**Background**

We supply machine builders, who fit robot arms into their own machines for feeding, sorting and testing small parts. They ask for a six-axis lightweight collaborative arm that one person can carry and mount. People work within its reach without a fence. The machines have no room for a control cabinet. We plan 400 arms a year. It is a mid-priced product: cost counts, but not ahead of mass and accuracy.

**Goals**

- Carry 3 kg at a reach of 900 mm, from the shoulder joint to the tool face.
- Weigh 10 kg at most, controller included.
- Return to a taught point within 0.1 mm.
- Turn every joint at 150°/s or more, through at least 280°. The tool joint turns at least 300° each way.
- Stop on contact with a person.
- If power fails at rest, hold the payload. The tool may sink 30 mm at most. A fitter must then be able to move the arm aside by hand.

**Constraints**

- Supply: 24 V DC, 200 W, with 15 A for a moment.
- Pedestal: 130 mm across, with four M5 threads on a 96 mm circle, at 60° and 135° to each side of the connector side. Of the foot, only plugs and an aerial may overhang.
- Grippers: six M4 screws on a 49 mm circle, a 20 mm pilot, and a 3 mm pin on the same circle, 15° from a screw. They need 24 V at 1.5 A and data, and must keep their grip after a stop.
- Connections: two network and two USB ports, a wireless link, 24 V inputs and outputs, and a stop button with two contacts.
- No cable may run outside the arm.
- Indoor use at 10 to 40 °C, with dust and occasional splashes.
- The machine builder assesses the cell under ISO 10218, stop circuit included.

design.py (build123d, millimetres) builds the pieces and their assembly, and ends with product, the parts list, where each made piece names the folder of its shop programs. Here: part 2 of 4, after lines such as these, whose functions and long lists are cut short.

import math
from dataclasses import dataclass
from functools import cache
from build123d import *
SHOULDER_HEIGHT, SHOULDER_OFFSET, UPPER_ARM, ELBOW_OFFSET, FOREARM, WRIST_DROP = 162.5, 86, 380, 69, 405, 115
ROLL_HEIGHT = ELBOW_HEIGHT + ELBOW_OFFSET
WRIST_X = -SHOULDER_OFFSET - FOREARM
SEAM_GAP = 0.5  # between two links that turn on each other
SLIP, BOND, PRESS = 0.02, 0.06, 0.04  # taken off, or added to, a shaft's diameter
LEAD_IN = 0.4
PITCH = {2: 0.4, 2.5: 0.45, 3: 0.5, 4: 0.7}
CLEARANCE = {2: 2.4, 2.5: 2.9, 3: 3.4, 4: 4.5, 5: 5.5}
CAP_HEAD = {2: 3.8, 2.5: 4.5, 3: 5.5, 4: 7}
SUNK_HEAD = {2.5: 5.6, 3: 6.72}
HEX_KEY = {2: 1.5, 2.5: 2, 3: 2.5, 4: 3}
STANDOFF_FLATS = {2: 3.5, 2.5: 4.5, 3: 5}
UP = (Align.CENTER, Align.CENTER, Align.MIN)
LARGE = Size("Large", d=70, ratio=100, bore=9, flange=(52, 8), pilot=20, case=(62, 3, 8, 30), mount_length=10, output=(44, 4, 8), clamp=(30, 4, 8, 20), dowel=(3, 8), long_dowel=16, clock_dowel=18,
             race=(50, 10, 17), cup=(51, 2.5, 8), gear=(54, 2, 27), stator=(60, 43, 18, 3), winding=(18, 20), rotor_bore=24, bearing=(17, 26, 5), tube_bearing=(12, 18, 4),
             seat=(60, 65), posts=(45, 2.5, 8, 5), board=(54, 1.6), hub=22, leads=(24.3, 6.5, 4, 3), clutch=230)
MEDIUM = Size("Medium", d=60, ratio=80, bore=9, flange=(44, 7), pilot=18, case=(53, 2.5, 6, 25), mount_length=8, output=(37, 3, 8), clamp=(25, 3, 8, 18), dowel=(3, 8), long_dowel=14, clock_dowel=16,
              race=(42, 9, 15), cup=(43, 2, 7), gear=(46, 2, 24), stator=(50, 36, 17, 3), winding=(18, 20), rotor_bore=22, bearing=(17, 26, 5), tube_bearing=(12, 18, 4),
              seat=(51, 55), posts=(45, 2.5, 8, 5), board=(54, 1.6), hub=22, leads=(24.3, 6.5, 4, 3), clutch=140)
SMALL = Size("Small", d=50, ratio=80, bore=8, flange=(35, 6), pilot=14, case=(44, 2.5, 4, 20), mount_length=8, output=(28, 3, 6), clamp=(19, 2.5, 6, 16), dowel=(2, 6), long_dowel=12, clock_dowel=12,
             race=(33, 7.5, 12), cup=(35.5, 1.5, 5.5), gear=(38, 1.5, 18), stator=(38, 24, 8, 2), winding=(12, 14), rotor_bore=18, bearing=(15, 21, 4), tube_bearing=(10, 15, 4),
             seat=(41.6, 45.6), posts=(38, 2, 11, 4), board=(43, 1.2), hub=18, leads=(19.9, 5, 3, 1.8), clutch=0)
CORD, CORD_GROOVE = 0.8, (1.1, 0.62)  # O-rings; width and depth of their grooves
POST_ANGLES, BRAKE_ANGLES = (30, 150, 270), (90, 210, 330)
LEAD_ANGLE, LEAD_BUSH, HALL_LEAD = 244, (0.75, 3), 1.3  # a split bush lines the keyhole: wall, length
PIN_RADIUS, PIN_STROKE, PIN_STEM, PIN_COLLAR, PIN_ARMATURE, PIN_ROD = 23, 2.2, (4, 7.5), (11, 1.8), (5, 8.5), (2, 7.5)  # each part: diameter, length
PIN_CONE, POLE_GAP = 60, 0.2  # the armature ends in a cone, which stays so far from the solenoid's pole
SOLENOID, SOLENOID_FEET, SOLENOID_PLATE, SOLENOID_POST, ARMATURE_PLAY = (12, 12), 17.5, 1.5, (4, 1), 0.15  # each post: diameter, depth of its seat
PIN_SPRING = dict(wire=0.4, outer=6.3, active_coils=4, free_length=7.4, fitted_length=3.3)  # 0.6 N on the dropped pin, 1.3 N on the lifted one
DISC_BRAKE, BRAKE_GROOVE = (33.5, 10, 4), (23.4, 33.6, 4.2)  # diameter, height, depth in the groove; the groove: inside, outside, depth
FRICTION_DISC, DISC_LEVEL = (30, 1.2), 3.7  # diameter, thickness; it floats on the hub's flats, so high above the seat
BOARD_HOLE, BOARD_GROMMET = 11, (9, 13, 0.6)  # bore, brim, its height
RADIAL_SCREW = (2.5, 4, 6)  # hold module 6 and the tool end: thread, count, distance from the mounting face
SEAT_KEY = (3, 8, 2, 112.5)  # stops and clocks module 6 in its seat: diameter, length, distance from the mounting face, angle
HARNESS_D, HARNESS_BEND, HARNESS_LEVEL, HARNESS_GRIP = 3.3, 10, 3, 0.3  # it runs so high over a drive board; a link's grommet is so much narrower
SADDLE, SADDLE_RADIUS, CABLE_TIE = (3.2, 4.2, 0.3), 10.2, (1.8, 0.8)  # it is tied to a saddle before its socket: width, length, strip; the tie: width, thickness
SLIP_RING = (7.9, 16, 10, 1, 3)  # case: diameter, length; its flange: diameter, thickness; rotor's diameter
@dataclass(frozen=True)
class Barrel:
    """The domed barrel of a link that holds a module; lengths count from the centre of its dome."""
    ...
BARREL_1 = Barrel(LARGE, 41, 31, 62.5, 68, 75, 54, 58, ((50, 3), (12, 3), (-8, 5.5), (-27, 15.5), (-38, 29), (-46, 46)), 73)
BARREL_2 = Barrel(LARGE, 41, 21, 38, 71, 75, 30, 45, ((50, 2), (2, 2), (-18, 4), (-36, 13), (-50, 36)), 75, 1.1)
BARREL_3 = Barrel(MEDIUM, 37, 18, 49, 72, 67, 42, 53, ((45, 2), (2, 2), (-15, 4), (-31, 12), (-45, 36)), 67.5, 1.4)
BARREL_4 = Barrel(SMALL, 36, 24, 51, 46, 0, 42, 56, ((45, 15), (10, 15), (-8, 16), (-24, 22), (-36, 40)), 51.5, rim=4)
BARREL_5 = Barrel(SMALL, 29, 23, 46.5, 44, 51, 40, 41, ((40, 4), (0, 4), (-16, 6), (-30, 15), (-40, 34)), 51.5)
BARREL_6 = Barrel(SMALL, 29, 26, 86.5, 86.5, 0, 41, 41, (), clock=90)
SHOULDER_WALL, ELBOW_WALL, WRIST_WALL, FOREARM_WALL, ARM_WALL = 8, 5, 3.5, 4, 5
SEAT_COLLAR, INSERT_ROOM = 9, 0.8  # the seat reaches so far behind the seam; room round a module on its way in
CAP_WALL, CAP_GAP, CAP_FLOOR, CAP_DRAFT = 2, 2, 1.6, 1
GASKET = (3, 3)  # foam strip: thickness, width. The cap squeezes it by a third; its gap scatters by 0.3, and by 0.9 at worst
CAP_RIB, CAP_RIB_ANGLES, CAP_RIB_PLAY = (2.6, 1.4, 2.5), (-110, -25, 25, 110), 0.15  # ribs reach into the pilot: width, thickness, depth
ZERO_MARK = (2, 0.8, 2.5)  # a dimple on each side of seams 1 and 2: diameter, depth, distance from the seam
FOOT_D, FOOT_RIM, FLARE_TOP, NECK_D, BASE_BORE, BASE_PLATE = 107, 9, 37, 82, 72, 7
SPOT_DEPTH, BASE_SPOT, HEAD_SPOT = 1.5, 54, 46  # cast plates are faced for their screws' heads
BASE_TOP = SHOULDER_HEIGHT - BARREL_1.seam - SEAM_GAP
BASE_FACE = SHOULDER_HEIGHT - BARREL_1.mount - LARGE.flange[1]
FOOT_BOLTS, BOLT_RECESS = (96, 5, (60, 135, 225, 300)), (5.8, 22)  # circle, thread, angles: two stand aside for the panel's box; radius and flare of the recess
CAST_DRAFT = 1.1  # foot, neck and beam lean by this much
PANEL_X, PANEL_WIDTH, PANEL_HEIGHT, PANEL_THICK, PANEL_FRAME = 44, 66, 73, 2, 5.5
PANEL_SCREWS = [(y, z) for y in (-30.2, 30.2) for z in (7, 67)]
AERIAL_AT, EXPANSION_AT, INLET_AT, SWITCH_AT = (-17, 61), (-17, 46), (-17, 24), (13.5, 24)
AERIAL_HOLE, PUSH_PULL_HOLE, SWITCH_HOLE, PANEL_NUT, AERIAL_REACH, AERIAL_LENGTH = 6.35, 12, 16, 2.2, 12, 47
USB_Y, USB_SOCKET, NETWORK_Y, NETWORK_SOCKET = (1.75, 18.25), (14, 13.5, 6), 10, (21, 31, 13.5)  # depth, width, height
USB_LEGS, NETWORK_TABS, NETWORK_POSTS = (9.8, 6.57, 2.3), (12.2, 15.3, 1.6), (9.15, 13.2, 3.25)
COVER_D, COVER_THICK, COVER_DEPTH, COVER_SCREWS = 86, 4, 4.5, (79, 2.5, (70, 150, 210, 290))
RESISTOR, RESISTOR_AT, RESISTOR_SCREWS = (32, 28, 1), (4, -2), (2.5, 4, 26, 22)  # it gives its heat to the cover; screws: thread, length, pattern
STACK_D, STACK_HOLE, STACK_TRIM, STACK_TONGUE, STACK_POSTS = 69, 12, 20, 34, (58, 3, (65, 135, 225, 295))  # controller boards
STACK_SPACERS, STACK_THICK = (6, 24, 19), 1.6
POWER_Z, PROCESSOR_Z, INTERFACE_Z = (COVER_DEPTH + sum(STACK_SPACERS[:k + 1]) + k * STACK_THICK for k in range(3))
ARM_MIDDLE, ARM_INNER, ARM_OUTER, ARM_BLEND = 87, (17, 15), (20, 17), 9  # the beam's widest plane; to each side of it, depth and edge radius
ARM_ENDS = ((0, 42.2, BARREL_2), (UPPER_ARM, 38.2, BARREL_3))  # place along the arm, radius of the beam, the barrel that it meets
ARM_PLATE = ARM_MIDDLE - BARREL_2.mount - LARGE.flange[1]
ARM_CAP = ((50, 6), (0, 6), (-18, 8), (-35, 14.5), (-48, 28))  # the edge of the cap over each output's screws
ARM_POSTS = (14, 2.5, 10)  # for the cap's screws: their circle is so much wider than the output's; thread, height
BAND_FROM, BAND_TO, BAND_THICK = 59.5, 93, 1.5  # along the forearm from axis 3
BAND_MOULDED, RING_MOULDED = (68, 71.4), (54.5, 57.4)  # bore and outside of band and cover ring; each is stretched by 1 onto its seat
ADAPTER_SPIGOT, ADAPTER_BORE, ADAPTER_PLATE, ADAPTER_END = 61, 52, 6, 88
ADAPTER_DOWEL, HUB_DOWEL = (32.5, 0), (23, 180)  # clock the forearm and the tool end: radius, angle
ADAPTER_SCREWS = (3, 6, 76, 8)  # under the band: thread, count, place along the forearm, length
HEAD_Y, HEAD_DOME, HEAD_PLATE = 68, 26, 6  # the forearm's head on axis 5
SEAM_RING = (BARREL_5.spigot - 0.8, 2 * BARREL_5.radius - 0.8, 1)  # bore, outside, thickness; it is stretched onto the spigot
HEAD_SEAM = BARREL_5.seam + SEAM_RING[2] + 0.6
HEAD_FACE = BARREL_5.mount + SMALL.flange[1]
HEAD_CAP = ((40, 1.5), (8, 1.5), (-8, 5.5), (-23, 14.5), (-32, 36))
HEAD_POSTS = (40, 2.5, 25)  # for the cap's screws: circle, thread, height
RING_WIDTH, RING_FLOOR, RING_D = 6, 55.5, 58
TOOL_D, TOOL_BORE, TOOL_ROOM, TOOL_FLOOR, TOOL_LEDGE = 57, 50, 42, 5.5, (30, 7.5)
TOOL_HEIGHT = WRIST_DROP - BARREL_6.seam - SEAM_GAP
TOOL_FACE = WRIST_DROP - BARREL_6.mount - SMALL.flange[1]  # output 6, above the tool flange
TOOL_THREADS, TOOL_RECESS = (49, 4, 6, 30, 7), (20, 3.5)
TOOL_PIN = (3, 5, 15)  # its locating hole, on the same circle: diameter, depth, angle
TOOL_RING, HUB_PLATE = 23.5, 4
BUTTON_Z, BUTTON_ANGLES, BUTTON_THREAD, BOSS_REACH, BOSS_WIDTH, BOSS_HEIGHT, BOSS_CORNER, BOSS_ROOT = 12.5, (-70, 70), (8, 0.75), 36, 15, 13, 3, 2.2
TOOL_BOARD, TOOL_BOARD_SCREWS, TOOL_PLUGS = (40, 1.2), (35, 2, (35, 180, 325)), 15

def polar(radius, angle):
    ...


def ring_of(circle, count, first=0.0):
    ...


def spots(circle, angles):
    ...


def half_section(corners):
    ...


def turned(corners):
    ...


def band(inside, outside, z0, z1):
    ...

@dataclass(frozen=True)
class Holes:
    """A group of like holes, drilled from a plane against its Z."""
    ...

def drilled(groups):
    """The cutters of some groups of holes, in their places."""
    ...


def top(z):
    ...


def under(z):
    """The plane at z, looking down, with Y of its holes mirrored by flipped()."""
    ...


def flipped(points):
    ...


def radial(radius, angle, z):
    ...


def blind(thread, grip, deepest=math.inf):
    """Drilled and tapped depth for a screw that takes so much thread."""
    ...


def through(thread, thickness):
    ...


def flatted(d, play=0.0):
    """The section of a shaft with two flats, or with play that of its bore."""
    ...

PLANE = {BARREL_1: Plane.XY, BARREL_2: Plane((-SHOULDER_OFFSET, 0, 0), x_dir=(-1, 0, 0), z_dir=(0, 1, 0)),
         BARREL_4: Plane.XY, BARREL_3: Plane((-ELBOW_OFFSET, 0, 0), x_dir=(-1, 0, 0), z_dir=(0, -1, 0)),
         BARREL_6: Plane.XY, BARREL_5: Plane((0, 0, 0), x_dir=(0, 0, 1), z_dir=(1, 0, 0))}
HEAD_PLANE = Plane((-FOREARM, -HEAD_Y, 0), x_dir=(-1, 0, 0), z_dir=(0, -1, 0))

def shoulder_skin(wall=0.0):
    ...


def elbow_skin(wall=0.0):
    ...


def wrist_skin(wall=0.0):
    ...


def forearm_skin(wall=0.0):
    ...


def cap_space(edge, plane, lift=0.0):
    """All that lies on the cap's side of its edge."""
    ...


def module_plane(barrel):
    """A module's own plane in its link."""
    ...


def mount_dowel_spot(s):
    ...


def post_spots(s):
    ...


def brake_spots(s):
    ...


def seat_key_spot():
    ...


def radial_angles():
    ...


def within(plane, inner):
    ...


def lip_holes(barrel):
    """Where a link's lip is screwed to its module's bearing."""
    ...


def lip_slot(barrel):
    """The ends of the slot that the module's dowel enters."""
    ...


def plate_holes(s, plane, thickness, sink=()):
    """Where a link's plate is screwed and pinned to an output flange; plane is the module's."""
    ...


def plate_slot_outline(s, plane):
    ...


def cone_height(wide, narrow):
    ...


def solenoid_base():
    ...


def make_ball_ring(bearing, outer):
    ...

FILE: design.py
def make_solenoid():
    """Z = 0 is the rear seat; the coil stands on two posts, whose feet are seated in it."""
    base, (post, foot), pole = solenoid_base(), SOLENOID_POST, PIN_ARMATURE[1] + POLE_GAP
    bore, rod = PIN_ARMATURE[0] / 2 + ARMATURE_PLAY, PIN_ROD[0] / 2
    with BuildPart() as part:
        with Locations(top(base)):
            Cylinder(SOLENOID[0] / 2, SOLENOID[1], align=UP)
        with BuildSketch(top(base)):
            SlotCenterToCenter(SOLENOID_FEET, post + 0.4)
        extrude(amount=SOLENOID_PLATE)
        with Locations(top(-foot)), GridLocations(SOLENOID_FEET, 0, 2, 1):
            Cylinder((post - BOND) / 2, foot + base, align=UP)
            Cylinder(1.15, foot + base + SOLENOID_PLATE, align=UP, mode=Mode.SUBTRACT)
        with Locations(top(base)):
            Cylinder(PIN_SPRING["outer"] / 2 + 0.2, PIN_SPRING["fitted_length"], align=UP, mode=Mode.SUBTRACT)
            Cylinder(rod + 2 * ARMATURE_PLAY, SOLENOID[1], align=UP, mode=Mode.SUBTRACT)
        revolve(half_section([(0, base), (bore, base), (bore, base + pole - cone_height(bore, rod)), (rod, base + pole), (0, base + pole)]), Axis.Z, mode=Mode.SUBTRACT)
    return part.part


def make_spring_brake():
    """Z = 0 is the face of the rear seat. From below: the yoke with coil and springs, the armature, the disc's room, the back plate."""
    (d, height, sunk), bore, boss = DISC_BRAKE, SMALL.hub / 2 + 0.5, BRAKE_GROOVE[0] / 2 + 0.2
    with BuildPart() as part:
        with BuildSketch():
            for angle in BRAKE_ANGLES:
                SlotCenterPoint(polar(d / 2 + 1, angle), polar(SMALL.posts[0] / 2, angle), 4.6)
        extrude(amount=2)
        revolve(half_section([(boss, -sunk), (d / 2, -sunk, LEAD_IN), (d / 2, height - sunk, 0.3), (bore, height - sunk), (bore, 0.3), (boss, 0.3)]), Axis.Z)
        with Locations(top(DISC_LEVEL - 0.1)):
            Cylinder(FRICTION_DISC[0] / 2 + 0.4, FRICTION_DISC[1] + 0.2, align=UP, mode=Mode.SUBTRACT)
        add(drilled([Holes(top(2), brake_spots(SMALL), CLEARANCE[2], 3)]), mode=Mode.SUBTRACT)
    return part.part


def make_friction_disc():
    with BuildPart() as part:
        Cylinder(FRICTION_DISC[0] / 2, FRICTION_DISC[1], align=UP)
        extrude(flatted(SMALL.hub, 0.03), FRICTION_DISC[1], mode=Mode.SUBTRACT)
    return part.part


def make_lead_bush(s):
    # Its slit is closed once it is in, and is not drawn
    (wall, length), r = LEAD_BUSH, s.leads[1] / 2
    return turned([(r - wall, -length), (r + 0.1, -length, 0.3), (r + 0.1, 0), (r - wall, 0, 0.3)])


def make_cable_saddle():
    """A bridge of strip along Y: the harness lies on it, and the tie passes under it."""
    (width, length, strip), height = SADDLE, HARNESS_LEVEL - HARNESS_D / 2
    with BuildPart() as part:
        Box(width, length, height, align=UP)
        Box(width, length - 2 * strip, height - strip, align=UP, mode=Mode.SUBTRACT)
    return part.part


def make_cable_tie():
    (width, thick), r = CABLE_TIE, HARNESS_D / 2
    with BuildPart() as part:
        with BuildSketch(Plane.XZ):
            with Locations((0, HARNESS_LEVEL)):
                Rectangle(r + 3 * thick, 3 * thick, align=(Align.MIN, Align.CENTER))  # its head
                for grow, mode in ((thick, Mode.ADD), (0, Mode.SUBTRACT)):
                    Circle(r + grow, mode=mode)
                    Rectangle(2 * (r + grow), r + SADDLE[2] + grow, align=(Align.CENTER, Align.MAX), mode=mode)
        extrude(amount=width / 2, both=True)
    return part.part


def make_socket(width, length, height):
    with BuildPart() as part:
        Box(width, length, height, align=UP)
        chamfer(part.edges().filter_by(Axis.Y).group_by(Axis.Z)[-1].sort_by(Axis.X)[0], height / 3)  # the key
    return part.part


def make_board_grommet():
    """Z = 0 is the upper face of the drive board."""
    (bore, brim, height), neck = BOARD_GROMMET, BOARD_HOLE / 2 + 0.1
    return turned([(bore / 2, -SMALL.board[1]), (neck, -SMALL.board[1], 0.3), (neck, 0), (brim / 2, 0), (brim / 2, height), (bore / 2, height, height)])


def make_slip_ring_case():
    """Z = 0 is the mouth of the cable tube."""
    d, length, flange, thick, rotor = SLIP_RING
    return turned([(0, -thick), (flange / 2, -thick), (flange / 2, 0), (d / 2, 0), (d / 2, length, 0.3), (rotor / 2 + 0.05, length), (rotor / 2 + 0.05, length - 2),
                   (rotor / 2 + 1.05, length - 2), (rotor / 2 + 1.05, 1), (0, 1)])


def make_slip_ring_rotor():
    length, r = SLIP_RING[1], SLIP_RING[4] / 2
    return turned([(0, 1.05), (r + 1, 1.05), (r + 1, length - 2.05), (r, length - 2.05), (r, length + 3), (0, length + 3)])


# ---------------------------------------------------------------- Shoulder, elbow and wrist
def nose_section(barrel):
    """The module's seat and the lip that it is screwed to, in the module's coordinates."""
    s, seam, wall = barrel.size, barrel.mount - barrel.seam, barrel.radius - 1.5
    back = max(seam + SEAT_COLLAR, s.race[2] + 2)
    inside = [(wall, back + wall - s.d / 2), (s.d / 2, back), (s.d / 2, 0)]
    if barrel is BARREL_6:
        return [(s.d / 2, 0, LEAD_IN), (wall, 0), *inside[:2]]
    spigot = [(barrel.spigot / 2, -s.lip, LEAD_IN), (barrel.spigot / 2, seam)] if barrel.spigot else []
    return [(s.lip_bore / 2, 0), (s.lip_bore / 2, -s.lip), *spigot, (wall, seam), *inside]


def module_way(barrel):
    """The room that a module needs on its way into its seat."""
    s, start = barrel.size, nose_section(barrel)[-2 + (barrel is BARREL_6)][1]
    r, end = (s.d + INSERT_ROOM) / 2, s.board_back + 2 if barrel is BARREL_6 else barrel.mount + 55
    return module_plane(barrel).location * turned([(0, start - 0.5), (s.d / 2 - 0.5, start - 0.5), (r, start + INSERT_ROOM / 2), (r, end), (0, end)])


def pilot_floor(barrel):
    return barrel.cap[0][1] - CAP_RIB[2] - 0.5


def housing_room(skin, wall, barrels):
    with BuildPart() as part:
        add(skin(wall))
        for barrel in barrels:
            if barrel.rim:
                add(cap_space(barrel.cap, PLANE[barrel], -barrel.rim), mode=Mode.SUBTRACT)
    return part.part


def housing(skin, wall, barrels):
    with BuildPart() as part:
        add(skin())
        add(housing_room(skin, wall, barrels), mode=Mode.SUBTRACT)
        for barrel in barrels:
            add(module_plane(barrel).location * turned(nose_section(barrel)))
            add(module_way(barrel), mode=Mode.SUBTRACT)
            if barrel.cap:
                add(cap_space(barrel.cap, PLANE[barrel]), mode=Mode.SUBTRACT)
                add(PLANE[barrel].location * turned(band(0, barrel.pilot, pilot_floor(barrel), barrel.dome + 20)), mode=Mode.SUBTRACT)
                add(drilled(lip_holes(barrel)), mode=Mode.SUBTRACT)
                with BuildSketch(module_plane(barrel)):
                    SlotCenterPoint(*mount_dowel_spot(barrel.size), lip_slot(barrel)[0], barrel.size.dowel[0] + SLIP)
                extrude(amount=-barrel.size.lip, mode=Mode.SUBTRACT)
    return part.part


def zero_mark(plane, radius, angle, z):
    return Holes(within(plane, radial(radius, angle, z)), [(0, 0)], *ZERO_MARK[:2])


def shoulder_marks():
    return [zero_mark(PLANE[barrel], barrel.radius, angle, ZERO_MARK[2] - barrel.seam) for barrel, angle in ((BARREL_1, 90), (BARREL_2, 0))]


def make_shoulder():
    with BuildPart() as part:
        add(housing(shoulder_skin, SHOULDER_WALL, (BARREL_1, BARREL_2)))
        for barrel in (BARREL_1, BARREL_2):  # the seats are bored on through the thick wall
            add(module_plane(barrel).location * turned(band(0, LARGE.d, 0, barrel.mount)), mode=Mode.SUBTRACT)
        add(drilled(shoulder_marks()), mode=Mode.SUBTRACT)
    return part.part


def make_elbow():
    return housing(elbow_skin, ELBOW_WALL, (BARREL_4, BARREL_3))


def sunk_radial(plane, z, angles, thread=RADIAL_SCREW[0], radius=RING_FLOOR / 2, wall=4):
    return [Holes(within(plane, radial(radius, angle, z)), [(0, 0)], CLEARANCE[thread], wall, sink=(SUNK_HEAD[thread] + 0.1,)) for angle in angles]


def wrist_radial_holes():
    return sunk_radial(module_plane(BARREL_6), RADIAL_SCREW[2], radial_angles())


def ring_groove(z):
    return band(RING_FLOOR, RING_D + 6, z - RING_WIDTH / 2, z + RING_WIDTH / 2)


def make_wrist():
    with BuildPart() as part:
        add(housing(wrist_skin, WRIST_WALL, (BARREL_6, BARREL_5)))
        revolve(half_section(ring_groove(RADIAL_SCREW[2] - BARREL_6.mount)), Axis.Z, mode=Mode.SUBTRACT)
        add(drilled(wrist_radial_holes()), mode=Mode.SUBTRACT)
        with Locations(module_plane(BARREL_6)), Locations(seat_key_spot()):  # the key stops on the floor of its way
            Cylinder(SEAT_KEY[0] / 2 + 0.025, SEAT_KEY[2] + SEAT_KEY[1], align=UP, mode=Mode.SUBTRACT)
    return part.part


# ---------------------------------------------------------------- Caps
def cap_posts(barrel):
    """The plane of the posts that a cap is screwed to, their places and their thread."""
    s = barrel.size
    return within(module_plane(barrel), top(s.cap_seat)), post_spots(s), s.posts[1]


def head_posts():
    return within(HEAD_PLANE, top(HEAD_FACE + HEAD_PLATE + HEAD_POSTS[2] - HEAD_Y)), ring_of(HEAD_POSTS[0], 3), HEAD_POSTS[1]


def cap_bosses(posts):
    """For each screw its boss, and the well and hole in it."""
    (plane, places, thread), height = posts, 30
    well, grow = thread + 0.15, height * math.tan(math.radians(CAP_DRAFT))
    boss = turned([(0, 0), (well + 1.2, 0), (well + 1.2 + grow, height), (0, height)])
    hole = turned([(0, -0.5), (CLEARANCE[thread] / 2 - 0.05, -0.5), (CLEARANCE[thread] / 2, CAP_FLOOR), (well, CAP_FLOOR), (well + grow, height + 1), (0, height + 1)])
    return [[plane.location * Pos(x, y) * shape for x, y in places] for shape in (boss, hole)]


def cap_ribs(barrel):
    """They reach from the dome past the rim into the pilot, which takes a knock from the side."""
    (width, thick, depth), r = CAP_RIB, barrel.pilot / 2 - CAP_RIB_PLAY
    with BuildPart() as part:
        with BuildSketch(top(barrel.cap[0][1] - depth)):
            Rectangle(width, thick, align=(Align.MAX, Align.CENTER))
        extrude(amount=barrel.dome + 5, taper=-CAP_DRAFT / 2)
    return [PLANE[barrel].location * Rot(0, 0, angle) * Pos(r - 0.05, 0) * part.part for angle in CAP_RIB_ANGLES]


def cap(skin, space, posts, ribs=()):
    bosses, holes = cap_bosses(posts)
    stubs = [posts[0].location * Pos(x, y) * turned(band(0, 2 * posts[2] + 4, -1, 12)) for x, y in posts[1]]
    with BuildPart() as room:
        add(skin(CAP_WALL))
        add([*bosses, *ribs], mode=Mode.SUBTRACT)
    with BuildPart() as part:
        add(skin())
        add(space.fuse(*stubs, *ribs), mode=Mode.INTERSECT)
        add(room.part, mode=Mode.SUBTRACT)
        add(holes, mode=Mode.SUBTRACT)
    return part.part


def gasket(skin, edge, plane, bore=0):
    """A self-adhesive strip, laid round the cap's rim, and drawn as thick as it is when free: most of its squeeze lies in the link, the rest in the cap.
    On a link's rim with a flange it ends at that flange's bore."""
    squeeze = GASKET[0] - CAP_GAP
    with BuildPart() as part:
        add(skin())
        add(cap_space(edge, plane, -0.75 * squeeze), mode=Mode.INTERSECT)
        add(cap_space(edge, plane, CAP_GAP + 0.25 * squeeze), mode=Mode.SUBTRACT)
        add(plane.location * turned(band(0, bore, 0, 60)) if bore else skin(GASKET[1]), mode=Mode.SUBTRACT)
    return part.part


def barrel_cap(skin, barrel):
    return cap(skin, cap_space(barrel.cap, PLANE[barrel], CAP_GAP), cap_posts(barrel), cap_ribs(barrel))


def barrel_gasket(skin, barrel):
    return gasket(skin, barrel.cap, PLANE[barrel], barrel.pilot if barrel.rim else 0)


def make_base_cap():
    return barrel_cap(shoulder_skin, BARREL_1)


def make_shoulder_cap():
    return barrel_cap(shoulder_skin, BARREL_2)


def make_elbow_cap():
    return barrel_cap(elbow_skin, BARREL_3)


def make_roll_cap():
    return barrel_cap(elbow_skin, BARREL_4)


def make_wrist_cap():
    return barrel_cap(wrist_skin, BARREL_5)


def make_forearm_cap():
    return cap(forearm_skin, cap_space(HEAD_CAP, HEAD_PLANE, CAP_GAP), head_posts())


def make_base_gasket():
    return barrel_gasket(shoulder_skin, BARREL_1)


def make_shoulder_gasket():
    return barrel_gasket(shoulder_skin, BARREL_2)


def make_elbow_gasket():
    return barrel_gasket(elbow_skin, BARREL_3)


def make_roll_gasket():
    return barrel_gasket(elbow_skin, BARREL_4)


def make_wrist_gasket():
    return barrel_gasket(wrist_skin, BARREL_5)


def make_forearm_gasket():
    return gasket(forearm_skin, HEAD_CAP, HEAD_PLANE)


# ---------------------------------------------------------------- Base
BASE_MODULE = Plane(Pos(0, 0, SHOULDER_HEIGHT) * module_plane(BARREL_1).location)
PANEL_PLANE = Plane((PANEL_X, 0, 0), x_dir=(0, 1, 0), z_dir=(1, 0, 0))
SLOPE = math.tan(math.radians(CAST_DRAFT))
WINDOW_WIDTH, WINDOW_HEIGHT = PANEL_WIDTH - 2 * PANEL_FRAME, PANEL_HEIGHT - PANEL_FRAME
COVER_PLAY = 0.3


def pocket_diameter(barrel):
    """The bore of the link that a barrel's spigot turns in."""
    return barrel.spigot + 1


def bolt_recess():
    radius, flare = BOLT_RECESS
    with BuildPart() as part:
        with BuildSketch(top(FOOT_RIM)):
            with BuildLine():
                x, y = polar(radius, 90 + flare)
                mouth = Vector(x, y) + Vector(*polar(2 * radius, flare))
                ThreePointArc((x, y), (-radius, 0), (x, -y))
                Polyline((x, -y), (mouth.X, -mouth.Y), mouth, (x, y))
            make_face()
        extrude(amount=FLARE_TOP, taper=-CAST_DRAFT)
    return part.part

@cache
def base_body(stock=0.0):
    """The base's outside: foot, flare, neck, the box behind the panel and the bolt recesses; stock lengthens neck and box."""
    high = BASE_TOP + stock
    with BuildPart() as part:
        revolve(half_section([(0, 0), (FOOT_D / 2, 0), (FOOT_D / 2 - FOOT_RIM * SLOPE, FOOT_RIM), (NECK_D / 2 + (BASE_TOP - FLARE_TOP) * SLOPE, FLARE_TOP),
                              (NECK_D / 2 - stock * SLOPE, high), (0, high)]), Axis.Z)
        fillet([e for e in part.edges().filter_by(GeomType.CIRCLE) if 0 < e.center().Z < BASE_TOP], 5)
        with Locations([Rot(0, 0, angle) * Pos(FOOT_BOLTS[0] / 2 + 0.7, 0) for angle in FOOT_BOLTS[2]]):
            add(bolt_recess(), mode=Mode.SUBTRACT)
        with BuildSketch(Plane.YZ.offset(FOOT_D / 6)) as box:
            Trapezoid(PANEL_WIDTH + 2 * PANEL_HEIGHT * SLOPE, PANEL_HEIGHT, 90 - CAST_DRAFT, align=(Align.CENTER, Align.MIN))
            fillet(box.vertices().group_by(Axis.Y)[-1], 2)
        extrude(amount=PANEL_X - FOOT_D / 6 + 2 * stock)
    return part.part


def cover_outline(play=0.0):
    with BuildSketch() as sketch:
        Circle(COVER_D / 2 - play)
        Rectangle(PANEL_X - play, WINDOW_WIDTH - 2 * play, align=(Align.MIN, Align.CENTER))
        fillet([v for v in sketch.vertices() if v.X < PANEL_X - 1], 3)
    return sketch.sketch


def base_holes():
    """From below, from above, from the panel's side, and the zero mark."""
    circle, thread, angles = FOOT_BOLTS
    return ([Holes(under(COVER_DEPTH), flipped(spots(COVER_SCREWS[0], COVER_SCREWS[2])), **blind(COVER_SCREWS[1], 10 - COVER_THICK)),
             Holes(under(0), flipped(spots(circle, angles)), CLEARANCE[thread], FOOT_RIM + 1)],
            plate_holes(LARGE, BASE_MODULE, BASE_PLATE),
            [Holes(PANEL_PLANE, PANEL_SCREWS, **blind(2.5, 6 - PANEL_THICK))],
            [zero_mark(Plane.XY, NECK_D / 2, 90, BASE_TOP - ZERO_MARK[2])])


def base_window(stock=0.0):
    with BuildPart() as part:
        with BuildSketch(PANEL_PLANE.offset(3 * stock + 1)) as window:
            with Locations((0, -10)):
                Rectangle(WINDOW_WIDTH - 2 * stock, WINDOW_HEIGHT + 10 - stock, align=(Align.CENTER, Align.MIN))
            fillet(window.vertices().group_by(Axis.Y)[-1], 5 - stock)
        extrude(amount=-PANEL_X - 3 * stock + 10)
    return part.part


def make_base():
    pocket, ceiling = pocket_diameter(BARREL_1) / 2, BASE_FACE - BASE_PLATE
    with BuildPart() as part:
        add(base_body())
        split(bisect_by=PANEL_PLANE, keep=Keep.BOTTOM)
        revolve(half_section([(0, 0), (BASE_BORE / 2, 0), (BASE_BORE / 2, ceiling - SPOT_DEPTH, 3), (BASE_SPOT / 2, ceiling - SPOT_DEPTH), (BASE_SPOT / 2, ceiling),
                              (LARGE.pilot / 2, ceiling), (LARGE.pilot / 2, BASE_FACE, LEAD_IN), (pocket, BASE_FACE), (pocket, BASE_TOP), (0, BASE_TOP)]), Axis.Z, mode=Mode.SUBTRACT)
        add(base_window(), mode=Mode.SUBTRACT)
        extrude(cover_outline(), COVER_DEPTH, mode=Mode.SUBTRACT)
        add(drilled([group for side in base_holes() for group in side]), mode=Mode.SUBTRACT)
    return part.part


def resistor_spots():
    return [(RESISTOR_AT[0] + i * RESISTOR_SCREWS[2] / 2, RESISTOR_AT[1] + j * RESISTOR_SCREWS[3] / 2) for i in (-1, 1) for j in (-1, 1)]


def cover_holes():
    return [Holes(under(0), flipped(spots(COVER_SCREWS[0], COVER_SCREWS[2])), CLEARANCE[COVER_SCREWS[1]], COVER_THICK + 1, sink=(SUNK_HEAD[COVER_SCREWS[1]] + 0.1,)),
            Holes(under(0), flipped(spots(STACK_POSTS[0], STACK_POSTS[2])), **through(STACK_POSTS[1], COVER_THICK)), Holes(top(COVER_THICK), resistor_spots(), **through(RESISTOR_SCREWS[0], COVER_THICK))]


def make_bottom_cover():
    with BuildPart() as part:
        extrude(cover_outline(COVER_PLAY), COVER_THICK)
        add(drilled(cover_holes()), mode=Mode.SUBTRACT)
    return part.part


def socket_heights():
    """The middles of the USB and network sockets, which stand on their boards."""
    return INTERFACE_Z + STACK_THICK + USB_SOCKET[2] / 2, PROCESSOR_Z + STACK_THICK + NETWORK_SOCKET[2] / 2


def panel_outline():
    usb_z, network_z = socket_heights()
    with BuildSketch() as sketch:
        with Locations((0, PANEL_HEIGHT / 2)):
            RectangleRounded(PANEL_WIDTH, PANEL_HEIGHT - 0.6, 1.5)
        for at, d in ((AERIAL_AT, AERIAL_HOLE), (EXPANSION_AT, PUSH_PULL_HOLE), (INLET_AT, PUSH_PULL_HOLE), (SWITCH_AT, SWITCH_HOLE), *((at, CLEARANCE[2.5] - 0.2) for at in PANEL_SCREWS)):
            with Locations(at):
                Circle(d / 2 + 0.1, mode=Mode.SUBTRACT)
        for y, z, socket in (*((y, usb_z, USB_SOCKET) for y in USB_Y), (NETWORK_Y, network_z, NETWORK_SOCKET)):
            with Locations((y, z)):
                Rectangle(socket[1] + 0.8, socket[2] + 0.8, mode=Mode.SUBTRACT)
    return sketch.sketch


def make_panel():
    with BuildPart() as part:
        extrude(panel_outline(), PANEL_THICK)
    return part.part


def stack_outline(tongue):
    """A controller board; with a tongue, that reaches into the panel's box and carries the sockets."""
    with BuildSketch() as sketch:
        Circle(STACK_D / 2)
        if tongue:
            with Locations((STACK_TRIM, 0)):
                Rectangle(STACK_D, STACK_D, align=(Align.MIN, Align.CENTER), mode=Mode.SUBTRACT)
            with Locations((0, NETWORK_Y)):
                Rectangle(PANEL_X - 0.5, STACK_TONGUE, align=(Align.MIN, Align.CENTER))
            fillet([v for v in sketch.vertices() if abs(v.X - STACK_TRIM) < 0.01 and abs(v.Y - NETWORK_Y) < STACK_TONGUE / 2 + 0.1], 1)
            Circle(STACK_HOLE / 2, mode=Mode.SUBTRACT)
        with Locations(spots(STACK_POSTS[0], STACK_POSTS[2])):
            Circle(STACK_POSTS[1] / 2 + 0.1, mode=Mode.SUBTRACT)
    return sketch.sketch


def make_power_board():
    with BuildPart() as part:
        extrude(stack_outline(False), STACK_THICK)
    return part.part


def socket_board(middles, anchors):
    with BuildPart() as part:
        with BuildSketch():
            add(stack_outline(True))
            for behind, aside, hole in anchors:
                with Locations([(PANEL_X + PANEL_THICK - behind, y) for y in middles]), GridLocations(0, 2 * aside, 1, 2):
                    Circle(hole / 2, mode=Mode.SUBTRACT)
        extrude(amount=STACK_THICK)
    return part.part


def make_processor_board():
    return socket_board([NETWORK_Y], [NETWORK_TABS, NETWORK_POSTS])


def make_interface_board():
    return socket_board(USB_Y, [USB_LEGS])


# ---------------------------------------------------------------- Upper arm: X along it from axis 2, Z outward from its widest plane
def arm_module(end):
    """The plane of the module at one end of the upper arm."""
    x, _, barrel = end
    return Plane((x, 0, barrel.mount - ARM_MIDDLE), x_dir=(0, -1, 0) if x else (-1, 0, 0), z_dir=(0, 0, -1))


def arm_outline(wall=0.0):
    (x0, r0, _), (x1, r1, _) = ARM_ENDS
    lean = math.degrees(math.asin((r0 - r1) / (x1 - x0)))
    with BuildSketch() as sketch:
        with BuildLine():
            a, b, c, d = (Vector(x, 0) + Vector(*polar(r - wall, side * (90 - lean))) for x, r, side in ((x0, r0, 1), (x0, r0, -1), (x1, r1, -1), (x1, r1, 1)))
            ThreePointArc(a, (x0 - r0 + wall, 0), b)
            Line(b, c)
            ThreePointArc(c, (x1 + r1 - wall, 0), d)
            Line(d, a)
        make_face()
    return sketch.sketch


@cache
def arm_slab(side, wall=0.0):
    """Half of the beam, outward (1) or inward (-1), or with a wall the room in it."""
    depth, edge = ARM_OUTER if side > 0 else ARM_INNER
    with BuildPart() as part:
        extrude(arm_outline(wall), depth - wall, taper=CAST_DRAFT)
        fillet(part.faces().sort_by(Axis.Z)[-1].edges(), edge - wall)
    return part.part if side > 0 else mirror(part.part, Plane.XY)


def arm_skin(wall=0.0):
    return arm_slab(1, wall)


def arm_cap_plane(end):
    return Plane((end[0], 0, 0), x_dir=(1 if end[0] else -1, 0, 0), z_dir=(0, 0, 1))


def arm_post_circle(end):
    return end[2].size.output[0] + ARM_POSTS[0]


def arm_posts(end):
    return arm_cap_plane(end).offset(ARM_POSTS[2]), ring_of(arm_post_circle(end), 3), ARM_POSTS[1]


def arm_spot(end):
    """The diameter to which a plate is faced for screw heads and posts."""
    return arm_post_circle(end) + 6


@cache
def arm_room():
    with BuildPart() as part:
        add([arm_slab(side, ARM_WALL) for side in (-1, 1)])
        for x, radius, _ in ARM_ENDS:  # the plates for the two outputs
            add(Pos(x, 0, 0) * turned([(0, SPOT_DEPTH), (radius - 0.7, SPOT_DEPTH, 1), (radius + 0.3, -ARM_INNER[0]), (0, -ARM_INNER[0])]), mode=Mode.SUBTRACT)
    return part.part


def stub_end(barrel):
    return barrel.seam + SEAM_GAP - ARM_MIDDLE


@cache
def arm_body():
    with BuildPart() as part:
        add(arm_slab(-1))
        for x, _, barrel in ARM_ENDS:
            with Locations((x, 0, stub_end(barrel))):
                Cone(barrel.radius - 0.4, barrel.radius - 0.4 + (-1 - stub_end(barrel)) * math.tan(math.radians(1.05)), -1 - stub_end(barrel), align=UP)
        roots = [e for e in part.edges() if -ARM_INNER[0] - 0.1 < e.bounding_box().min.Z and e.bounding_box().max.Z < -2
                 and any(all(abs(math.hypot(p.X - x, p.Y) - barrel.radius - 0.3) < 0.5 for p in e.positions([0, 0.3, 0.5, 1])) for x, _, barrel in ARM_ENDS)]
        fillet(roots, ARM_BLEND)
        add(arm_slab(1))
    return part.part


def upper_arm_holes():
    """For the two outputs, for the posts of the caps, and the zero mark."""
    return ([group for end in ARM_ENDS for group in plate_holes(end[2].size, arm_module(end), ARM_PLATE)],
            [Holes(arm_cap_plane(end), arm_posts(end)[1], **through(ARM_POSTS[1], ARM_PLATE)) for end in ARM_ENDS],
            [zero_mark(Plane.XY, BARREL_2.radius - 0.4, 90, stub_end(BARREL_2) + ZERO_MARK[2])])


def make_upper_arm():
    with BuildPart() as part:
        add(arm_body())
        add(arm_room(), mode=Mode.SUBTRACT)
        for end in ARM_ENDS:
            x, _, barrel = end
            pilot, pocket, spot = barrel.size.pilot / 2, pocket_diameter(barrel) / 2, arm_spot(end) / 2
            add(cap_space(ARM_CAP, arm_cap_plane(end)), mode=Mode.SUBTRACT)
            add(Pos(x, 0, 0) * turned([(0, SPOT_DEPTH + 1), (spot, SPOT_DEPTH + 1), (spot, 0), (pilot, 0, 1.5), (pilot, -ARM_PLATE, LEAD_IN), (pocket, -ARM_PLATE), (pocket, stub_end(barrel)), (0, stub_end(barrel))]), mode=Mode.SUBTRACT)
        add(drilled([group for side in upper_arm_holes() for group in side]), mode=Mode.SUBTRACT)
    return part.part


def arm_cap(end):
    return cap(arm_skin, cap_space(ARM_CAP, arm_cap_plane(end), CAP_GAP), arm_posts(end))


def make_large_arm_cap():
    return arm_cap(ARM_ENDS[0])


def make_small_arm_cap():
    return arm_cap(ARM_ENDS[1])


def make_large_arm_gasket():
    return gasket(arm_skin, ARM_CAP, arm_cap_plane(ARM_ENDS[0]))


def make_small_arm_gasket():
    return gasket(arm_skin, ARM_CAP, arm_cap_plane(ARM_ENDS[1]))


# ---------------------------------------------------------------- Forearm: from axis 3 along -X
ALONG_FOREARM = Plane((0, 0, 0), x_dir=(0, 0, 1), z_dir=(-1, 0, 0))  # Z along the forearm
ADAPTER_FACE = BARREL_4.mount + SMALL.flange[1]
ADAPTER_MODULE = Plane((0, 0, BARREL_4.mount), x_dir=(0, 1, 0), z_dir=(0, 0, -1))
HEAD_MODULE = Plane((-FOREARM, -BARREL_5.mount, 0), x_dir=(-1, 0, 0), z_dir=(0, 1, 0))
BAND_SEAT = BARREL_4.radius - BAND_THICK


def adapter_angles():
    return [360 * (k + 0.5) / ADAPTER_SCREWS[1] for k in range(ADAPTER_SCREWS[1])]


def adapter_section():
    r, front, floor, spigot, pilot, recess = BARREL_4.radius, BARREL_4.seam + SEAM_GAP, ADAPTER_FACE + ADAPTER_PLATE, (ADAPTER_SPIGOT - 2 * SLIP) / 2, SMALL.pilot / 2, SMALL.lip_bore / 2
    return [(pilot, ADAPTER_FACE, LEAD_IN), (recess, ADAPTER_FACE), (recess, front), (r, front, 0.3), (r, BAND_FROM, 0.2), (spigot, BAND_FROM), (spigot, ADAPTER_END, 0.8),
            (ADAPTER_BORE / 2, ADAPTER_END, LEAD_IN), (ADAPTER_BORE / 2, floor), (pilot, floor, 1)]


def dowel_hole(plane, spot):
    return Holes(plane, [spot], SMALL.dowel[0], SMALL.dowel[1] / 2 + 1, reamed=True)


def adapter_holes():
    thread, _, along, _ = ADAPTER_SCREWS
    radial_holes = [Holes(radial(ADAPTER_SPIGOT / 2, angle, along), [(0, 0)], **through(thread, (ADAPTER_SPIGOT - ADAPTER_BORE) / 2)) for angle in adapter_angles()]
    return plate_holes(SMALL, ADAPTER_MODULE, ADAPTER_PLATE)[:1], radial_holes + [dowel_hole(top(BAND_FROM), polar(*ADAPTER_DOWEL))]


def make_forearm_adapter():
    with BuildPart() as part:
        revolve(half_section(adapter_section()), Axis.Z)
        add(drilled([group for side in adapter_holes() for group in side]), mode=Mode.SUBTRACT)
        extrude(plate_slot_outline(SMALL, ADAPTER_MODULE), -ADAPTER_PLATE, mode=Mode.SUBTRACT)
    return part.part


def sleeve_section():
    """The forearm's end under the band, which slides onto the adapter."""
    bore, wall = ADAPTER_SPIGOT / 2, BARREL_4.radius - 1
    return [(bore, BAND_FROM, 0.6), (BAND_SEAT, BAND_FROM), (BAND_SEAT, BAND_TO), (wall, BAND_TO), (wall, BAND_TO + 5), (bore, BAND_TO + 1)]


def head_plate_section():
    """The plate for output 5, in that module's coordinates."""
    seam, face, back, pilot, pocket, wall = BARREL_5.mount - HEAD_SEAM, -SMALL.flange[1], -SMALL.flange[1] - HEAD_PLATE, SMALL.pilot / 2, pocket_diameter(BARREL_5) / 2, BARREL_5.radius - 1.5
    return [(pilot, face, LEAD_IN), (pocket, face), (pocket, seam), (wall, seam), (wall, back - SPOT_DEPTH), (HEAD_SPOT / 2, back - SPOT_DEPTH), (HEAD_SPOT / 2, back), (pilot, back, 1)]


def forearm_holes():
    """For output 5 and the posts of the cap, round the sleeve, and in its end."""
    plane, places, thread = head_posts()
    return (plate_holes(SMALL, HEAD_MODULE, HEAD_PLATE) + [Holes(plane.offset(-HEAD_POSTS[2]), places, **through(thread, HEAD_PLATE))],
            sunk_radial(ALONG_FOREARM, ADAPTER_SCREWS[2], adapter_angles(), ADAPTER_SCREWS[0], BAND_SEAT, 5),
            [dowel_hole(within(ALONG_FOREARM, under(BAND_FROM)), *flipped([polar(*ADAPTER_DOWEL)]))])


@cache
def forearm_casting():
    with BuildPart() as part:
        add(forearm_skin())
        add(forearm_skin(FOREARM_WALL), mode=Mode.SUBTRACT)
        add(cap_space(HEAD_CAP, HEAD_PLANE), mode=Mode.SUBTRACT)
        add(ALONG_FOREARM.location * turned(sleeve_section()))
        add(HEAD_MODULE.location * turned(head_plate_section()))
        add(HEAD_MODULE.location * turned(band(0, pocket_diameter(BARREL_5), -SMALL.flange[1], 0)), mode=Mode.SUBTRACT)
    return part.part


def make_forearm():
    with BuildPart() as part:
        add(forearm_casting())
        add(drilled([group for side in forearm_holes() for group in side]), mode=Mode.SUBTRACT)
    return part.part


def rubber_section(bore, outside, width):
    return [(bore / 2, 0), (outside / 2, 0, 0.3), (outside / 2, width, 0.3), (bore / 2, width)]


def band_section():
    return rubber_section(*BAND_MOULDED, BAND_TO - BAND_FROM)


def make_band():
    with BuildPart() as part:
        revolve(half_section(band_section()), Axis.Z)
    return part.part


def cover_ring_section():
    return rubber_section(*RING_MOULDED, RING_WIDTH)


def make_cover_ring():
    with BuildPart() as part:
        revolve(half_section(cover_ring_section()), Axis.Z)
    return part.part


def make_seam_ring():
    with BuildPart() as part:
        with BuildSketch():
            Circle(SEAM_RING[1] / 2)
            Circle(SEAM_RING[0] / 2, mode=Mode.SUBTRACT)
        extrude(amount=SEAM_RING[2])
    return part.part


# ---------------------------------------------------------------- Tool end: Z = 0 is the tool flange
TOOL_MODULE = Plane(Pos(0, 0, WRIST_DROP) * Rot(0, 0, 90) * module_plane(BARREL_6).location)
HUB_SEAT = TOOL_FACE - HUB_PLATE
TOOL_SCREW_ANGLES = (45, 135, 225, 315)


def tool_hub_section():
    r, pilot, recess, rim = (TOOL_BORE - 2 * SLIP) / 2, SMALL.pilot / 2, SMALL.flange[0] / 2 + 0.25, TOOL_HEIGHT - 0.5
    return [(pilot, HUB_SEAT, 0.6), (r, HUB_SEAT, LEAD_IN), (r, rim, 0.3), (recess, rim, LEAD_IN), (recess, TOOL_FACE), (pilot, TOOL_FACE, LEAD_IN)]


def tool_hub_holes():
    return (plate_holes(SMALL, TOOL_MODULE, HUB_PLATE, (SUNK_HEAD[SMALL.output[1]] + 0.1,))[:1] + [dowel_hole(under(HUB_SEAT), *flipped([polar(*HUB_DOWEL)]))],
            [Holes(radial(TOOL_BORE / 2, angle, TOOL_RING), [(0, 0)], **blind(RADIAL_SCREW[0], 6 - (RING_FLOOR - TOOL_BORE) / 2 + 0.2)) for angle in TOOL_SCREW_ANGLES])


def make_tool_hub():
    with BuildPart() as part:
        revolve(half_section(tool_hub_section()), Axis.Z)
        add(drilled([group for side in tool_hub_holes() for group in side]), mode=Mode.SUBTRACT)
        extrude(plate_slot_outline(SMALL, TOOL_MODULE), -HUB_PLATE, mode=Mode.SUBTRACT)
    return part.part


def tool_end_section(collar=False):
    """With collar, as it leaves the lathe: the button bosses are still a ring."""
    r, low, high = TOOL_D / 2, BUTTON_Z - BOSS_HEIGHT / 2, BUTTON_Z + BOSS_HEIGHT / 2
    ring = [(r, low), (BOSS_REACH + 1.5, low), (BOSS_REACH + 1.5, high), (r, high)] if collar else []
    return [(0, TOOL_RECESS[1]), (TOOL_RECESS[0] / 2, TOOL_RECESS[1]), (TOOL_RECESS[0] / 2, 0, LEAD_IN), (r, 0, 0.5), *ring,
            (r, TOOL_RING - RING_WIDTH / 2), (RING_FLOOR / 2, TOOL_RING - RING_WIDTH / 2), (RING_FLOOR / 2, TOOL_RING + RING_WIDTH / 2), (r, TOOL_RING + RING_WIDTH / 2),
            (r, TOOL_HEIGHT, 0.3), (TOOL_BORE / 2, TOOL_HEIGHT, LEAD_IN), (TOOL_BORE / 2, HUB_SEAT), (TOOL_ROOM / 2, HUB_SEAT, 0.3), (TOOL_ROOM / 2, TOOL_LEDGE[1]),
            (TOOL_LEDGE[0] / 2, TOOL_LEDGE[1]), (TOOL_LEDGE[0] / 2, TOOL_FLOOR), (0, TOOL_FLOOR)]


def boss_outline():
    with BuildSketch() as sketch:
        Circle(TOOL_D / 2)
        for angle in BUTTON_ANGLES:
            Rectangle(BOSS_REACH, BOSS_WIDTH, rotation=angle, align=(Align.MIN, Align.CENTER))
        fillet([v for v in sketch.vertices() if math.hypot(v.X, v.Y) < TOOL_D / 2 + 0.1 and abs(v.Y) > 1], BOSS_ROOT)
    return sketch.sketch


def tool_end_holes():
    """From the flange, from the open end, and from the sides."""
    circle, thread, count, first, depth = TOOL_THREADS
    wall = (TOOL_D - TOOL_ROOM) / 2 + 1.5
    ports = [Holes(radial(reach, angle, BUTTON_Z), [(0, 0)], BUTTON_THREAD[0], wall + reach - TOOL_D / 2, tap=30, pitch=BUTTON_THREAD[1]) for reach, angle in ((TOOL_D / 2, 0), *((BOSS_REACH, a) for a in BUTTON_ANGLES))]
    return ([Holes(under(0), ring_of(circle, count, first), **blind(thread, depth)), Holes(under(0), spots(circle, TOOL_PIN[2:]), *TOOL_PIN[:2], reamed=True)],
            [Holes(top(TOOL_LEDGE[1]), spots(TOOL_BOARD_SCREWS[0], TOOL_BOARD_SCREWS[2]), **blind(TOOL_BOARD_SCREWS[1], 5 - TOOL_BOARD[1])), dowel_hole(top(HUB_SEAT), polar(*HUB_DOWEL))],
            ports + sunk_radial(Plane.XY, TOOL_RING, TOOL_SCREW_ANGLES))


def make_tool_end():
    with BuildPart() as part:
        revolve(half_section(tool_end_section()), Axis.Z)
        with BuildSketch(top(BUTTON_Z - BOSS_HEIGHT / 2)):
            add(boss_outline())
            Circle(TOOL_D / 2, mode=Mode.SUBTRACT)
        extrude(amount=BOSS_HEIGHT)
        for angle in BUTTON_ANGLES:  # round the bosses' corners down to their feet
            with BuildSketch(radial(TOOL_D / 2 + 0.5, angle, BUTTON_Z)):
                Rectangle(BOSS_HEIGHT + 4, BOSS_WIDTH + 8)
                RectangleRounded(BOSS_HEIGHT, BOSS_WIDTH, BOSS_CORNER, mode=Mode.SUBTRACT)
            extrude(amount=BOSS_REACH, mode=Mode.SUBTRACT)
        add(drilled([group for side in tool_end_holes() for group in side]), mode=Mode.SUBTRACT)
    return part.part


def make_tool_board():
    with BuildPart() as part:
        with BuildSketch():
            Circle(TOOL_BOARD[0] / 2)
            with Locations(spots(TOOL_BOARD_SCREWS[0], TOOL_BOARD_SCREWS[2])):
                Circle(TOOL_BOARD_SCREWS[1] / 2 + 0.1, mode=Mode.SUBTRACT)
        extrude(amount=TOOL_BOARD[1])
    return part.part


# ---------------------------------------------------------------- Standard parts
def screw(head, thread, length, key, key_top):
    with BuildPart() as part:
        revolve(half_section([(0, -length), (thread / 2, -length, 0.12 * thread), *head]), Axis.Z)
        with BuildSketch(top(key_top)):
            RegularPolygon(key / 2, 6, major_radius=False)
        extrude(amount=-0.45 * thread, mode=Mode.SUBTRACT)
    return part.part


@cache
def make_cap_screw(thread, length):
    return screw([(thread / 2, 0), (CAP_HEAD[thread] / 2, 0), (CAP_HEAD[thread] / 2, thread, 0.1 * thread), (0, thread)], thread, length, HEX_KEY[thread], thread)


@cache
def make_sunk_screw(thread, length):
    return screw([(thread / 2, (thread - SUNK_HEAD[thread]) / 2), (SUNK_HEAD[thread] / 2, 0), (0, 0)], thread, length, HEX_KEY[thread] - 0.5, 0)


@cache
def make_button_screw(thread, length):
    r, high = 0.94 * thread, 0.55 * thread
    return screw([(thread / 2, 0), (r, 0), (r, 0.15 * high), (0.8 * r, 0.65 * high), (0.45 * r, high), (0, high)], thread, length, HEX_KEY[thread] - 0.5, high)


@cache
def make_pan_screw(thread, length):
    return screw([(thread / 2, 0), (thread, 0), (thread, 0.8 * thread, 0.35 * thread), (0, 0.8 * thread)], thread, length, 1.2, 0.8 * thread)


@cache
def make_dowel(d, length):
    return turned([(0, 0), (d / 2, 0, 0.1 * d), (d / 2, length, 0.1 * d), (0, length)])


def standoff_threads(thread, length, stud):
    return [dict(male=True, d=thread, pitch=PITCH[thread], **{"from": [0, 0, 0]}, to=[0, 0, -stud]),
            dict(male=False, d=thread, pitch=PITCH[thread], **{"from": [0, 0, length]}, to=[0, 0, max(length - 2.4 * thread, 0.5)])]


@cache
def make_standoff(thread, length, stud):
    with BuildPart() as part:
        with BuildSketch():
            RegularPolygon(STANDOFF_FLATS[thread] / 2, 6, major_radius=False)
        extrude(amount=length)
        with Locations(top(-stud)):
            Cylinder(thread / 2, stud, align=UP)
        with Locations(top(max(length - 2.4 * thread, 0.5))):
            Cylinder(thread / 2, length, align=UP, mode=Mode.SUBTRACT)
    return part.part


def make_o_ring(s):
    with BuildPart() as part:
        Torus((s.gear[0] + CORD) / 2, CORD / 2)
    return part.part


def make_grommet(s):
    """Z = 0 is the face of the plate that it is pushed into, which closes its slit and squeezes it onto the harness."""
    bore, neck, brim, length = (HARNESS_D - HARNESS_GRIP) / 2, s.pilot / 2 + 0.2, s.pilot / 2 + 2.5, s.flange[1] / 2
    return turned([(bore, -length, 0.5), (neck, -length, 0.5), (neck, 0), (brim, 0), (brim, 1, 0.4), (bore, 1, 0.5)])


def make_braking_resistor():
    with BuildPart() as part:
        with BuildSketch():
            RectangleRounded(*RESISTOR[:2], 2)
            with GridLocations(*RESISTOR_SCREWS[2:], 2, 2):
                Circle(CLEARANCE[RESISTOR_SCREWS[0]] / 2, mode=Mode.SUBTRACT)
        extrude(amount=RESISTOR[2])
    return part.part


def make_panel_nut(thread, flats):
    with BuildPart() as part:
        with BuildSketch():
            RegularPolygon(flats / 2, 6, major_radius=False)
            Circle(thread / 2, mode=Mode.SUBTRACT)
        extrude(amount=PANEL_NUT)
    return part.part


def make_push_pull_socket(pins):
    """Z = 0 is the panel's face."""
    r = PUSH_PULL_HOLE / 2
    with BuildPart() as part:
        revolve(half_section([(0, -18), (r - 1.5, -18), (r - 1.5, -14), (r, -14), (r, 0), (r + 2.5, 0), (r + 2.5, 2, 0.8), (r - 1.4, 2, 0.4), (r - 1.4, -3), (0, -3)]), Axis.Z)
        with Locations(top(-3)), PolarLocations(1.8 if pins == 2 else 3.3, pins):
            Cylinder(0.9 if pins == 2 else 0.35, 3, align=UP)
    return part.part


def make_power_switch():
    r = SWITCH_HOLE / 2
    return turned([(0, -20), (r - 2, -20), (r - 2, -15), (r, -15), (r, 0), (r + 1, 0), (r + 1, 1.6, 1), (r - 1.2, 1.6), (r - 1.2, 1), (r - 2.2, 1), (r - 2.2, 1.8, 0.3), (0, 1.8)])


def make_aerial_socket():
    r = AERIAL_HOLE / 2
    with BuildPart() as part:
        revolve(half_section([(0, -9), (r, -9), (r, 6), (0, 6)]), Axis.Z)
        with BuildSketch():
            RegularPolygon(4.2, 6, major_radius=False)
        extrude(amount=2)
    return part.part


def make_aerial():
    """Z out of the panel, Y up."""
    with BuildPart() as part:
        revolve(half_section([(AERIAL_HOLE / 2, 2), (4, 2), (4, 12), (0, 12), (0, 6), (AERIAL_HOLE / 2, 6)]), Axis.Z)
        with BuildSketch(top(AERIAL_REACH)) as rod:
            Polygon((0, -4.5), (4.4, -4.5), (4.4, 12), (3, AERIAL_LENGTH), (0, AERIAL_LENGTH), align=None)
            fillet([v for v in rod.vertices() if v.X > 0 and v.Y != 12], 2.5)
        revolve(axis=Axis((0, 0, AERIAL_REACH), (0, 1, 0)))
    return part.part


def shell_legs(behind, aside, hole):
    """Two tabs of a socket's shell, which are soldered in the board."""
    return [Pos(-behind, side * aside, -STACK_THICK - 0.6) * Box(hole - 0.6, 0.3, STACK_THICK + 0.6, align=UP) for side in (-1, 1)]


def make_usb_socket():
    """X out of the panel; it stands on its board."""
    # The signal pins of this and the network socket are left to the boards' footprints
    depth, width, height = USB_SOCKET
    with BuildPart() as part:
        Box(depth, width, height, align=(Align.MAX, Align.CENTER, Align.MIN))
        with BuildSketch(Plane.YZ):
            with Locations((0, height / 2)):
                Rectangle(width - 0.8, height - 0.8)
            with Locations((0, height * 0.65)):
                Rectangle(width - 2.4, 1.8, mode=Mode.SUBTRACT)
        extrude(amount=-9, mode=Mode.SUBTRACT)
        add(shell_legs(*USB_LEGS))
    return part.part


def make_network_socket():
    depth, width, height = NETWORK_SOCKET
    with BuildPart() as part:
        Box(depth, width, height, align=(Align.MAX, Align.CENTER, Align.MIN))
        with BuildSketch(Plane.YZ):
            for rise, size in ((8.4, (11.9, 7)), (4, (6.3, 2)), (2.4, (4, 2))):
                with Locations((0, rise)), GridLocations(width / 2 - 0.5, 0, 2, 1):
                    Rectangle(*size)
        extrude(amount=-14, mode=Mode.SUBTRACT)
        add(shell_legs(*NETWORK_TABS))
        with Locations((-NETWORK_POSTS[0], 0, -STACK_THICK - 1)), GridLocations(0, 2 * NETWORK_POSTS[1], 1, 2):
            Cylinder(NETWORK_POSTS[2] / 2 - 0.1, STACK_THICK + 1, align=UP)
    return part.part

def make_button():
    r = BUTTON_THREAD[0] / 2
    return turned([(0, -14), (r - 1, -14), (r - 1, -10), (r, -10), (r, 0), (r + 1, 0), (r + 1, 0.8, 0.4), (r - 0.4, 0.8), (r - 0.4, 0.4), (r - 1.2, 0.4), (r - 1.2, 1, 0.2), (0, 1)])


def make_tool_socket():
    r = BUTTON_THREAD[0] / 2
    with BuildPart() as part:
        revolve(half_section([(0, -7), (r, -7), (r, 0), (r + 1, 0), (r + 1, 1.5, 0.4), (r - 0.4, 1.5), (r - 0.4, 11, 0.4), (r - 1.3, 11), (r - 1.3, 6), (0, 6)]), Axis.Z)
        with Locations(top(6)), PolarLocations(1.6, 6):
            Cylinder(0.3, 4, align=UP)
    return part.part


# ---------------------------------------------------------------- Places
BASE_AT = Location()
COVER_AT = Pos(0, 0, COVER_DEPTH - COVER_THICK)
SHOULDER_AT = Pos(0, 0, SHOULDER_HEIGHT)
ARM_AT = Plane((-SHOULDER_OFFSET, -ARM_MIDDLE, SHOULDER_HEIGHT), x_dir=(0, 0, 1), z_dir=(0, -1, 0)).location
ELBOW_AT = Plane((-SHOULDER_OFFSET, 0, ROLL_HEIGHT), x_dir=(0, 0, 1), z_dir=(1, 0, 0)).location
FOREARM_AT = Pos(-SHOULDER_OFFSET, 0, ROLL_HEIGHT)
ADAPTER_AT = FOREARM_AT * ALONG_FOREARM.location
WRIST_AT = Pos(WRIST_X, 0, ROLL_HEIGHT) * Rot(0, 0, 90)
TOOL_AT = Pos(WRIST_X, 0, ROLL_HEIGHT - WRIST_DROP)
PANEL_FACE = PANEL_PLANE.offset(PANEL_THICK).location


@dataclass(frozen=True)
class Module:
    number: int
    barrel: Barrel
    link: Location  # the link that holds it
    case: str  # the bodies that its case and its output belong to
    output: str

    size = property(lambda m: m.barrel.size)
    at = property(lambda m: m.link * module_plane(m.barrel).location)


MODULES = [Module(1, BARREL_1, SHOULDER_AT, "shoulder", "base"), Module(2, BARREL_2, SHOULDER_AT, "shoulder", "upper arm"), Module(3, BARREL_3, ELBOW_AT, "elbow", "upper arm"),
           Module(4, BARREL_4, ELBOW_AT, "elbow", "forearm"), Module(5, BARREL_5, WRIST_AT, "wrist", "forearm"), Module(6, BARREL_6, WRIST_AT, "wrist", "tool")]

CAPS = {1: ("Base", make_base_cap, make_base_gasket), 2: ("Shoulder", make_shoulder_cap, make_shoulder_gasket), 3: ("Elbow", make_elbow_cap, make_elbow_gasket),
        4: ("Roll", make_roll_cap, make_roll_gasket), 5: ("Wrist", make_wrist_cap, make_wrist_gasket)}
ARM_CAPS = ("Large arm", make_large_arm_cap, make_large_arm_gasket), ("Small arm", make_small_arm_cap, make_small_arm_gasket)
FLIP = Rot(180, 0, 0)

# ---------------------------------------------------------------- Parts list, filled in the order of assembly
PIECES, SHAPES, COPIES, BODIES, JOINS = {}, {}, {}, {"base": []}, []
WHITE, BLACK, SILVER, STEEL = "white paint", "black plastic", "anodised aluminium", "steel"


def made(name, shape, material, finish):
    if name not in PIECES:
        PIECES[name], SHAPES[name] = dict(folder=name.lower().replace(" ", "_"), material=material, finish=finish), shape()
    return name


def bought(name, shape, what, **facts):
    if name not in PIECES:
        PIECES[name], SHAPES[name] = dict(bought=what, **facts), shape()
    return name


def fastener(standard, thread, length):
    kind, shape = {"ISO4762": ("Cap", make_cap_screw), "ISO10642": ("Countersunk", make_sunk_screw), "ISO7380": ("Button head", make_button_screw), "ISO7045": ("Pan head", make_pan_screw)}[standard]
    return bought(f"{kind} screw M{thread}x{length}", lambda: shape(thread, length), f"{standard} M{thread}x{length}")


def dowel(d, length):
    return bought(f"Dowel {d}x{length}", lambda: make_dowel(d, length), f"ISO2338 {d}x{length}")


def standoff(thread, length, stud):
    return bought(f"Standoff M{thread}x{length}", lambda: make_standoff(thread, length, stud), f"hexagon standoff M{thread} x {length}, male and female", material="brass", finish="brass",
                  threads=standoff_threads(thread, length, stud))


def threads_of(groups):
    return [{"male": False, "d": g.d, "pitch": PITCH[g.d], "from": list(place.position), "to": list((place * Pos(0, 0, -g.tap)).position)} for g in groups for place in g.places()]


def place(name, body, *locations):
    """Sets copies of a piece on a body, and gives their names."""
    there = COPIES.setdefault(name, [])
    names = [f"{name}-{len(there) + k + 1}" for k in range(len(locations))]
    there += locations
    BODIES.setdefault(body, []).extend(names)
    return names


def copies(name):
    return [location * SHAPES[name] for location in COPIES[name]]


def join(one, other, how):
    JOINS.extend([a, other[0], how] for a in one)
    return one


def way(location, *direction):
    """A direction of that place, as it lies in the product."""
    return [round(c, 6) for c in (location * Pos(*direction)).position - location.position]


def point(location, *at):
    return [round(c, 3) for c in (location * Pos(*at)).position]


def put(names, direction, travel):
    return {"put": names, "from": direction, "travel": travel}


def screwed(name, body, frame, group, sink=0.0, travel=35):
    """The step that drives a screw into each hole of a group."""
    return put(place(name, body, *(frame * at * Pos(0, 0, -sink) for at in group.places())), way(frame * group.plane.location, 0, 0, 1), travel)


def ball_bearing(sizes, at, outer_body, inner_body):
    bore, outside, width = sizes
    number = {(17, 26, 5): "6803", (15, 21, 4): "6702", (12, 18, 4): "6701", (10, 15, 4): "6700"}[sizes]
    what = f"sealed ball bearing {number}-2RS, {bore} x {outside} x {width}"
    return [place(bought(f"Bearing {number} {ring} ring", lambda: make_ball_ring(sizes, ring == "outer"), what, material="steel", finish=STEEL), body, at)
            for ring, body in (("outer", outer_body), ("inner", inner_body))]


GRAMS = {"outer race": (190, 125, 66), "inner race": (118, 76, 39), "ring gear": (132, 98, 48), "flexspline": (36, 21, 10), "wave generator": (78, 45, 22), "stator": (187, 122, 46), "rotor": (122, 75, 11)}
MOTOR_TORQUE = {LARGE: 0.8, MEDIUM: 0.52, SMALL: 0.18}  # N m at 3000 rpm; the reducers pass on three quarters of it
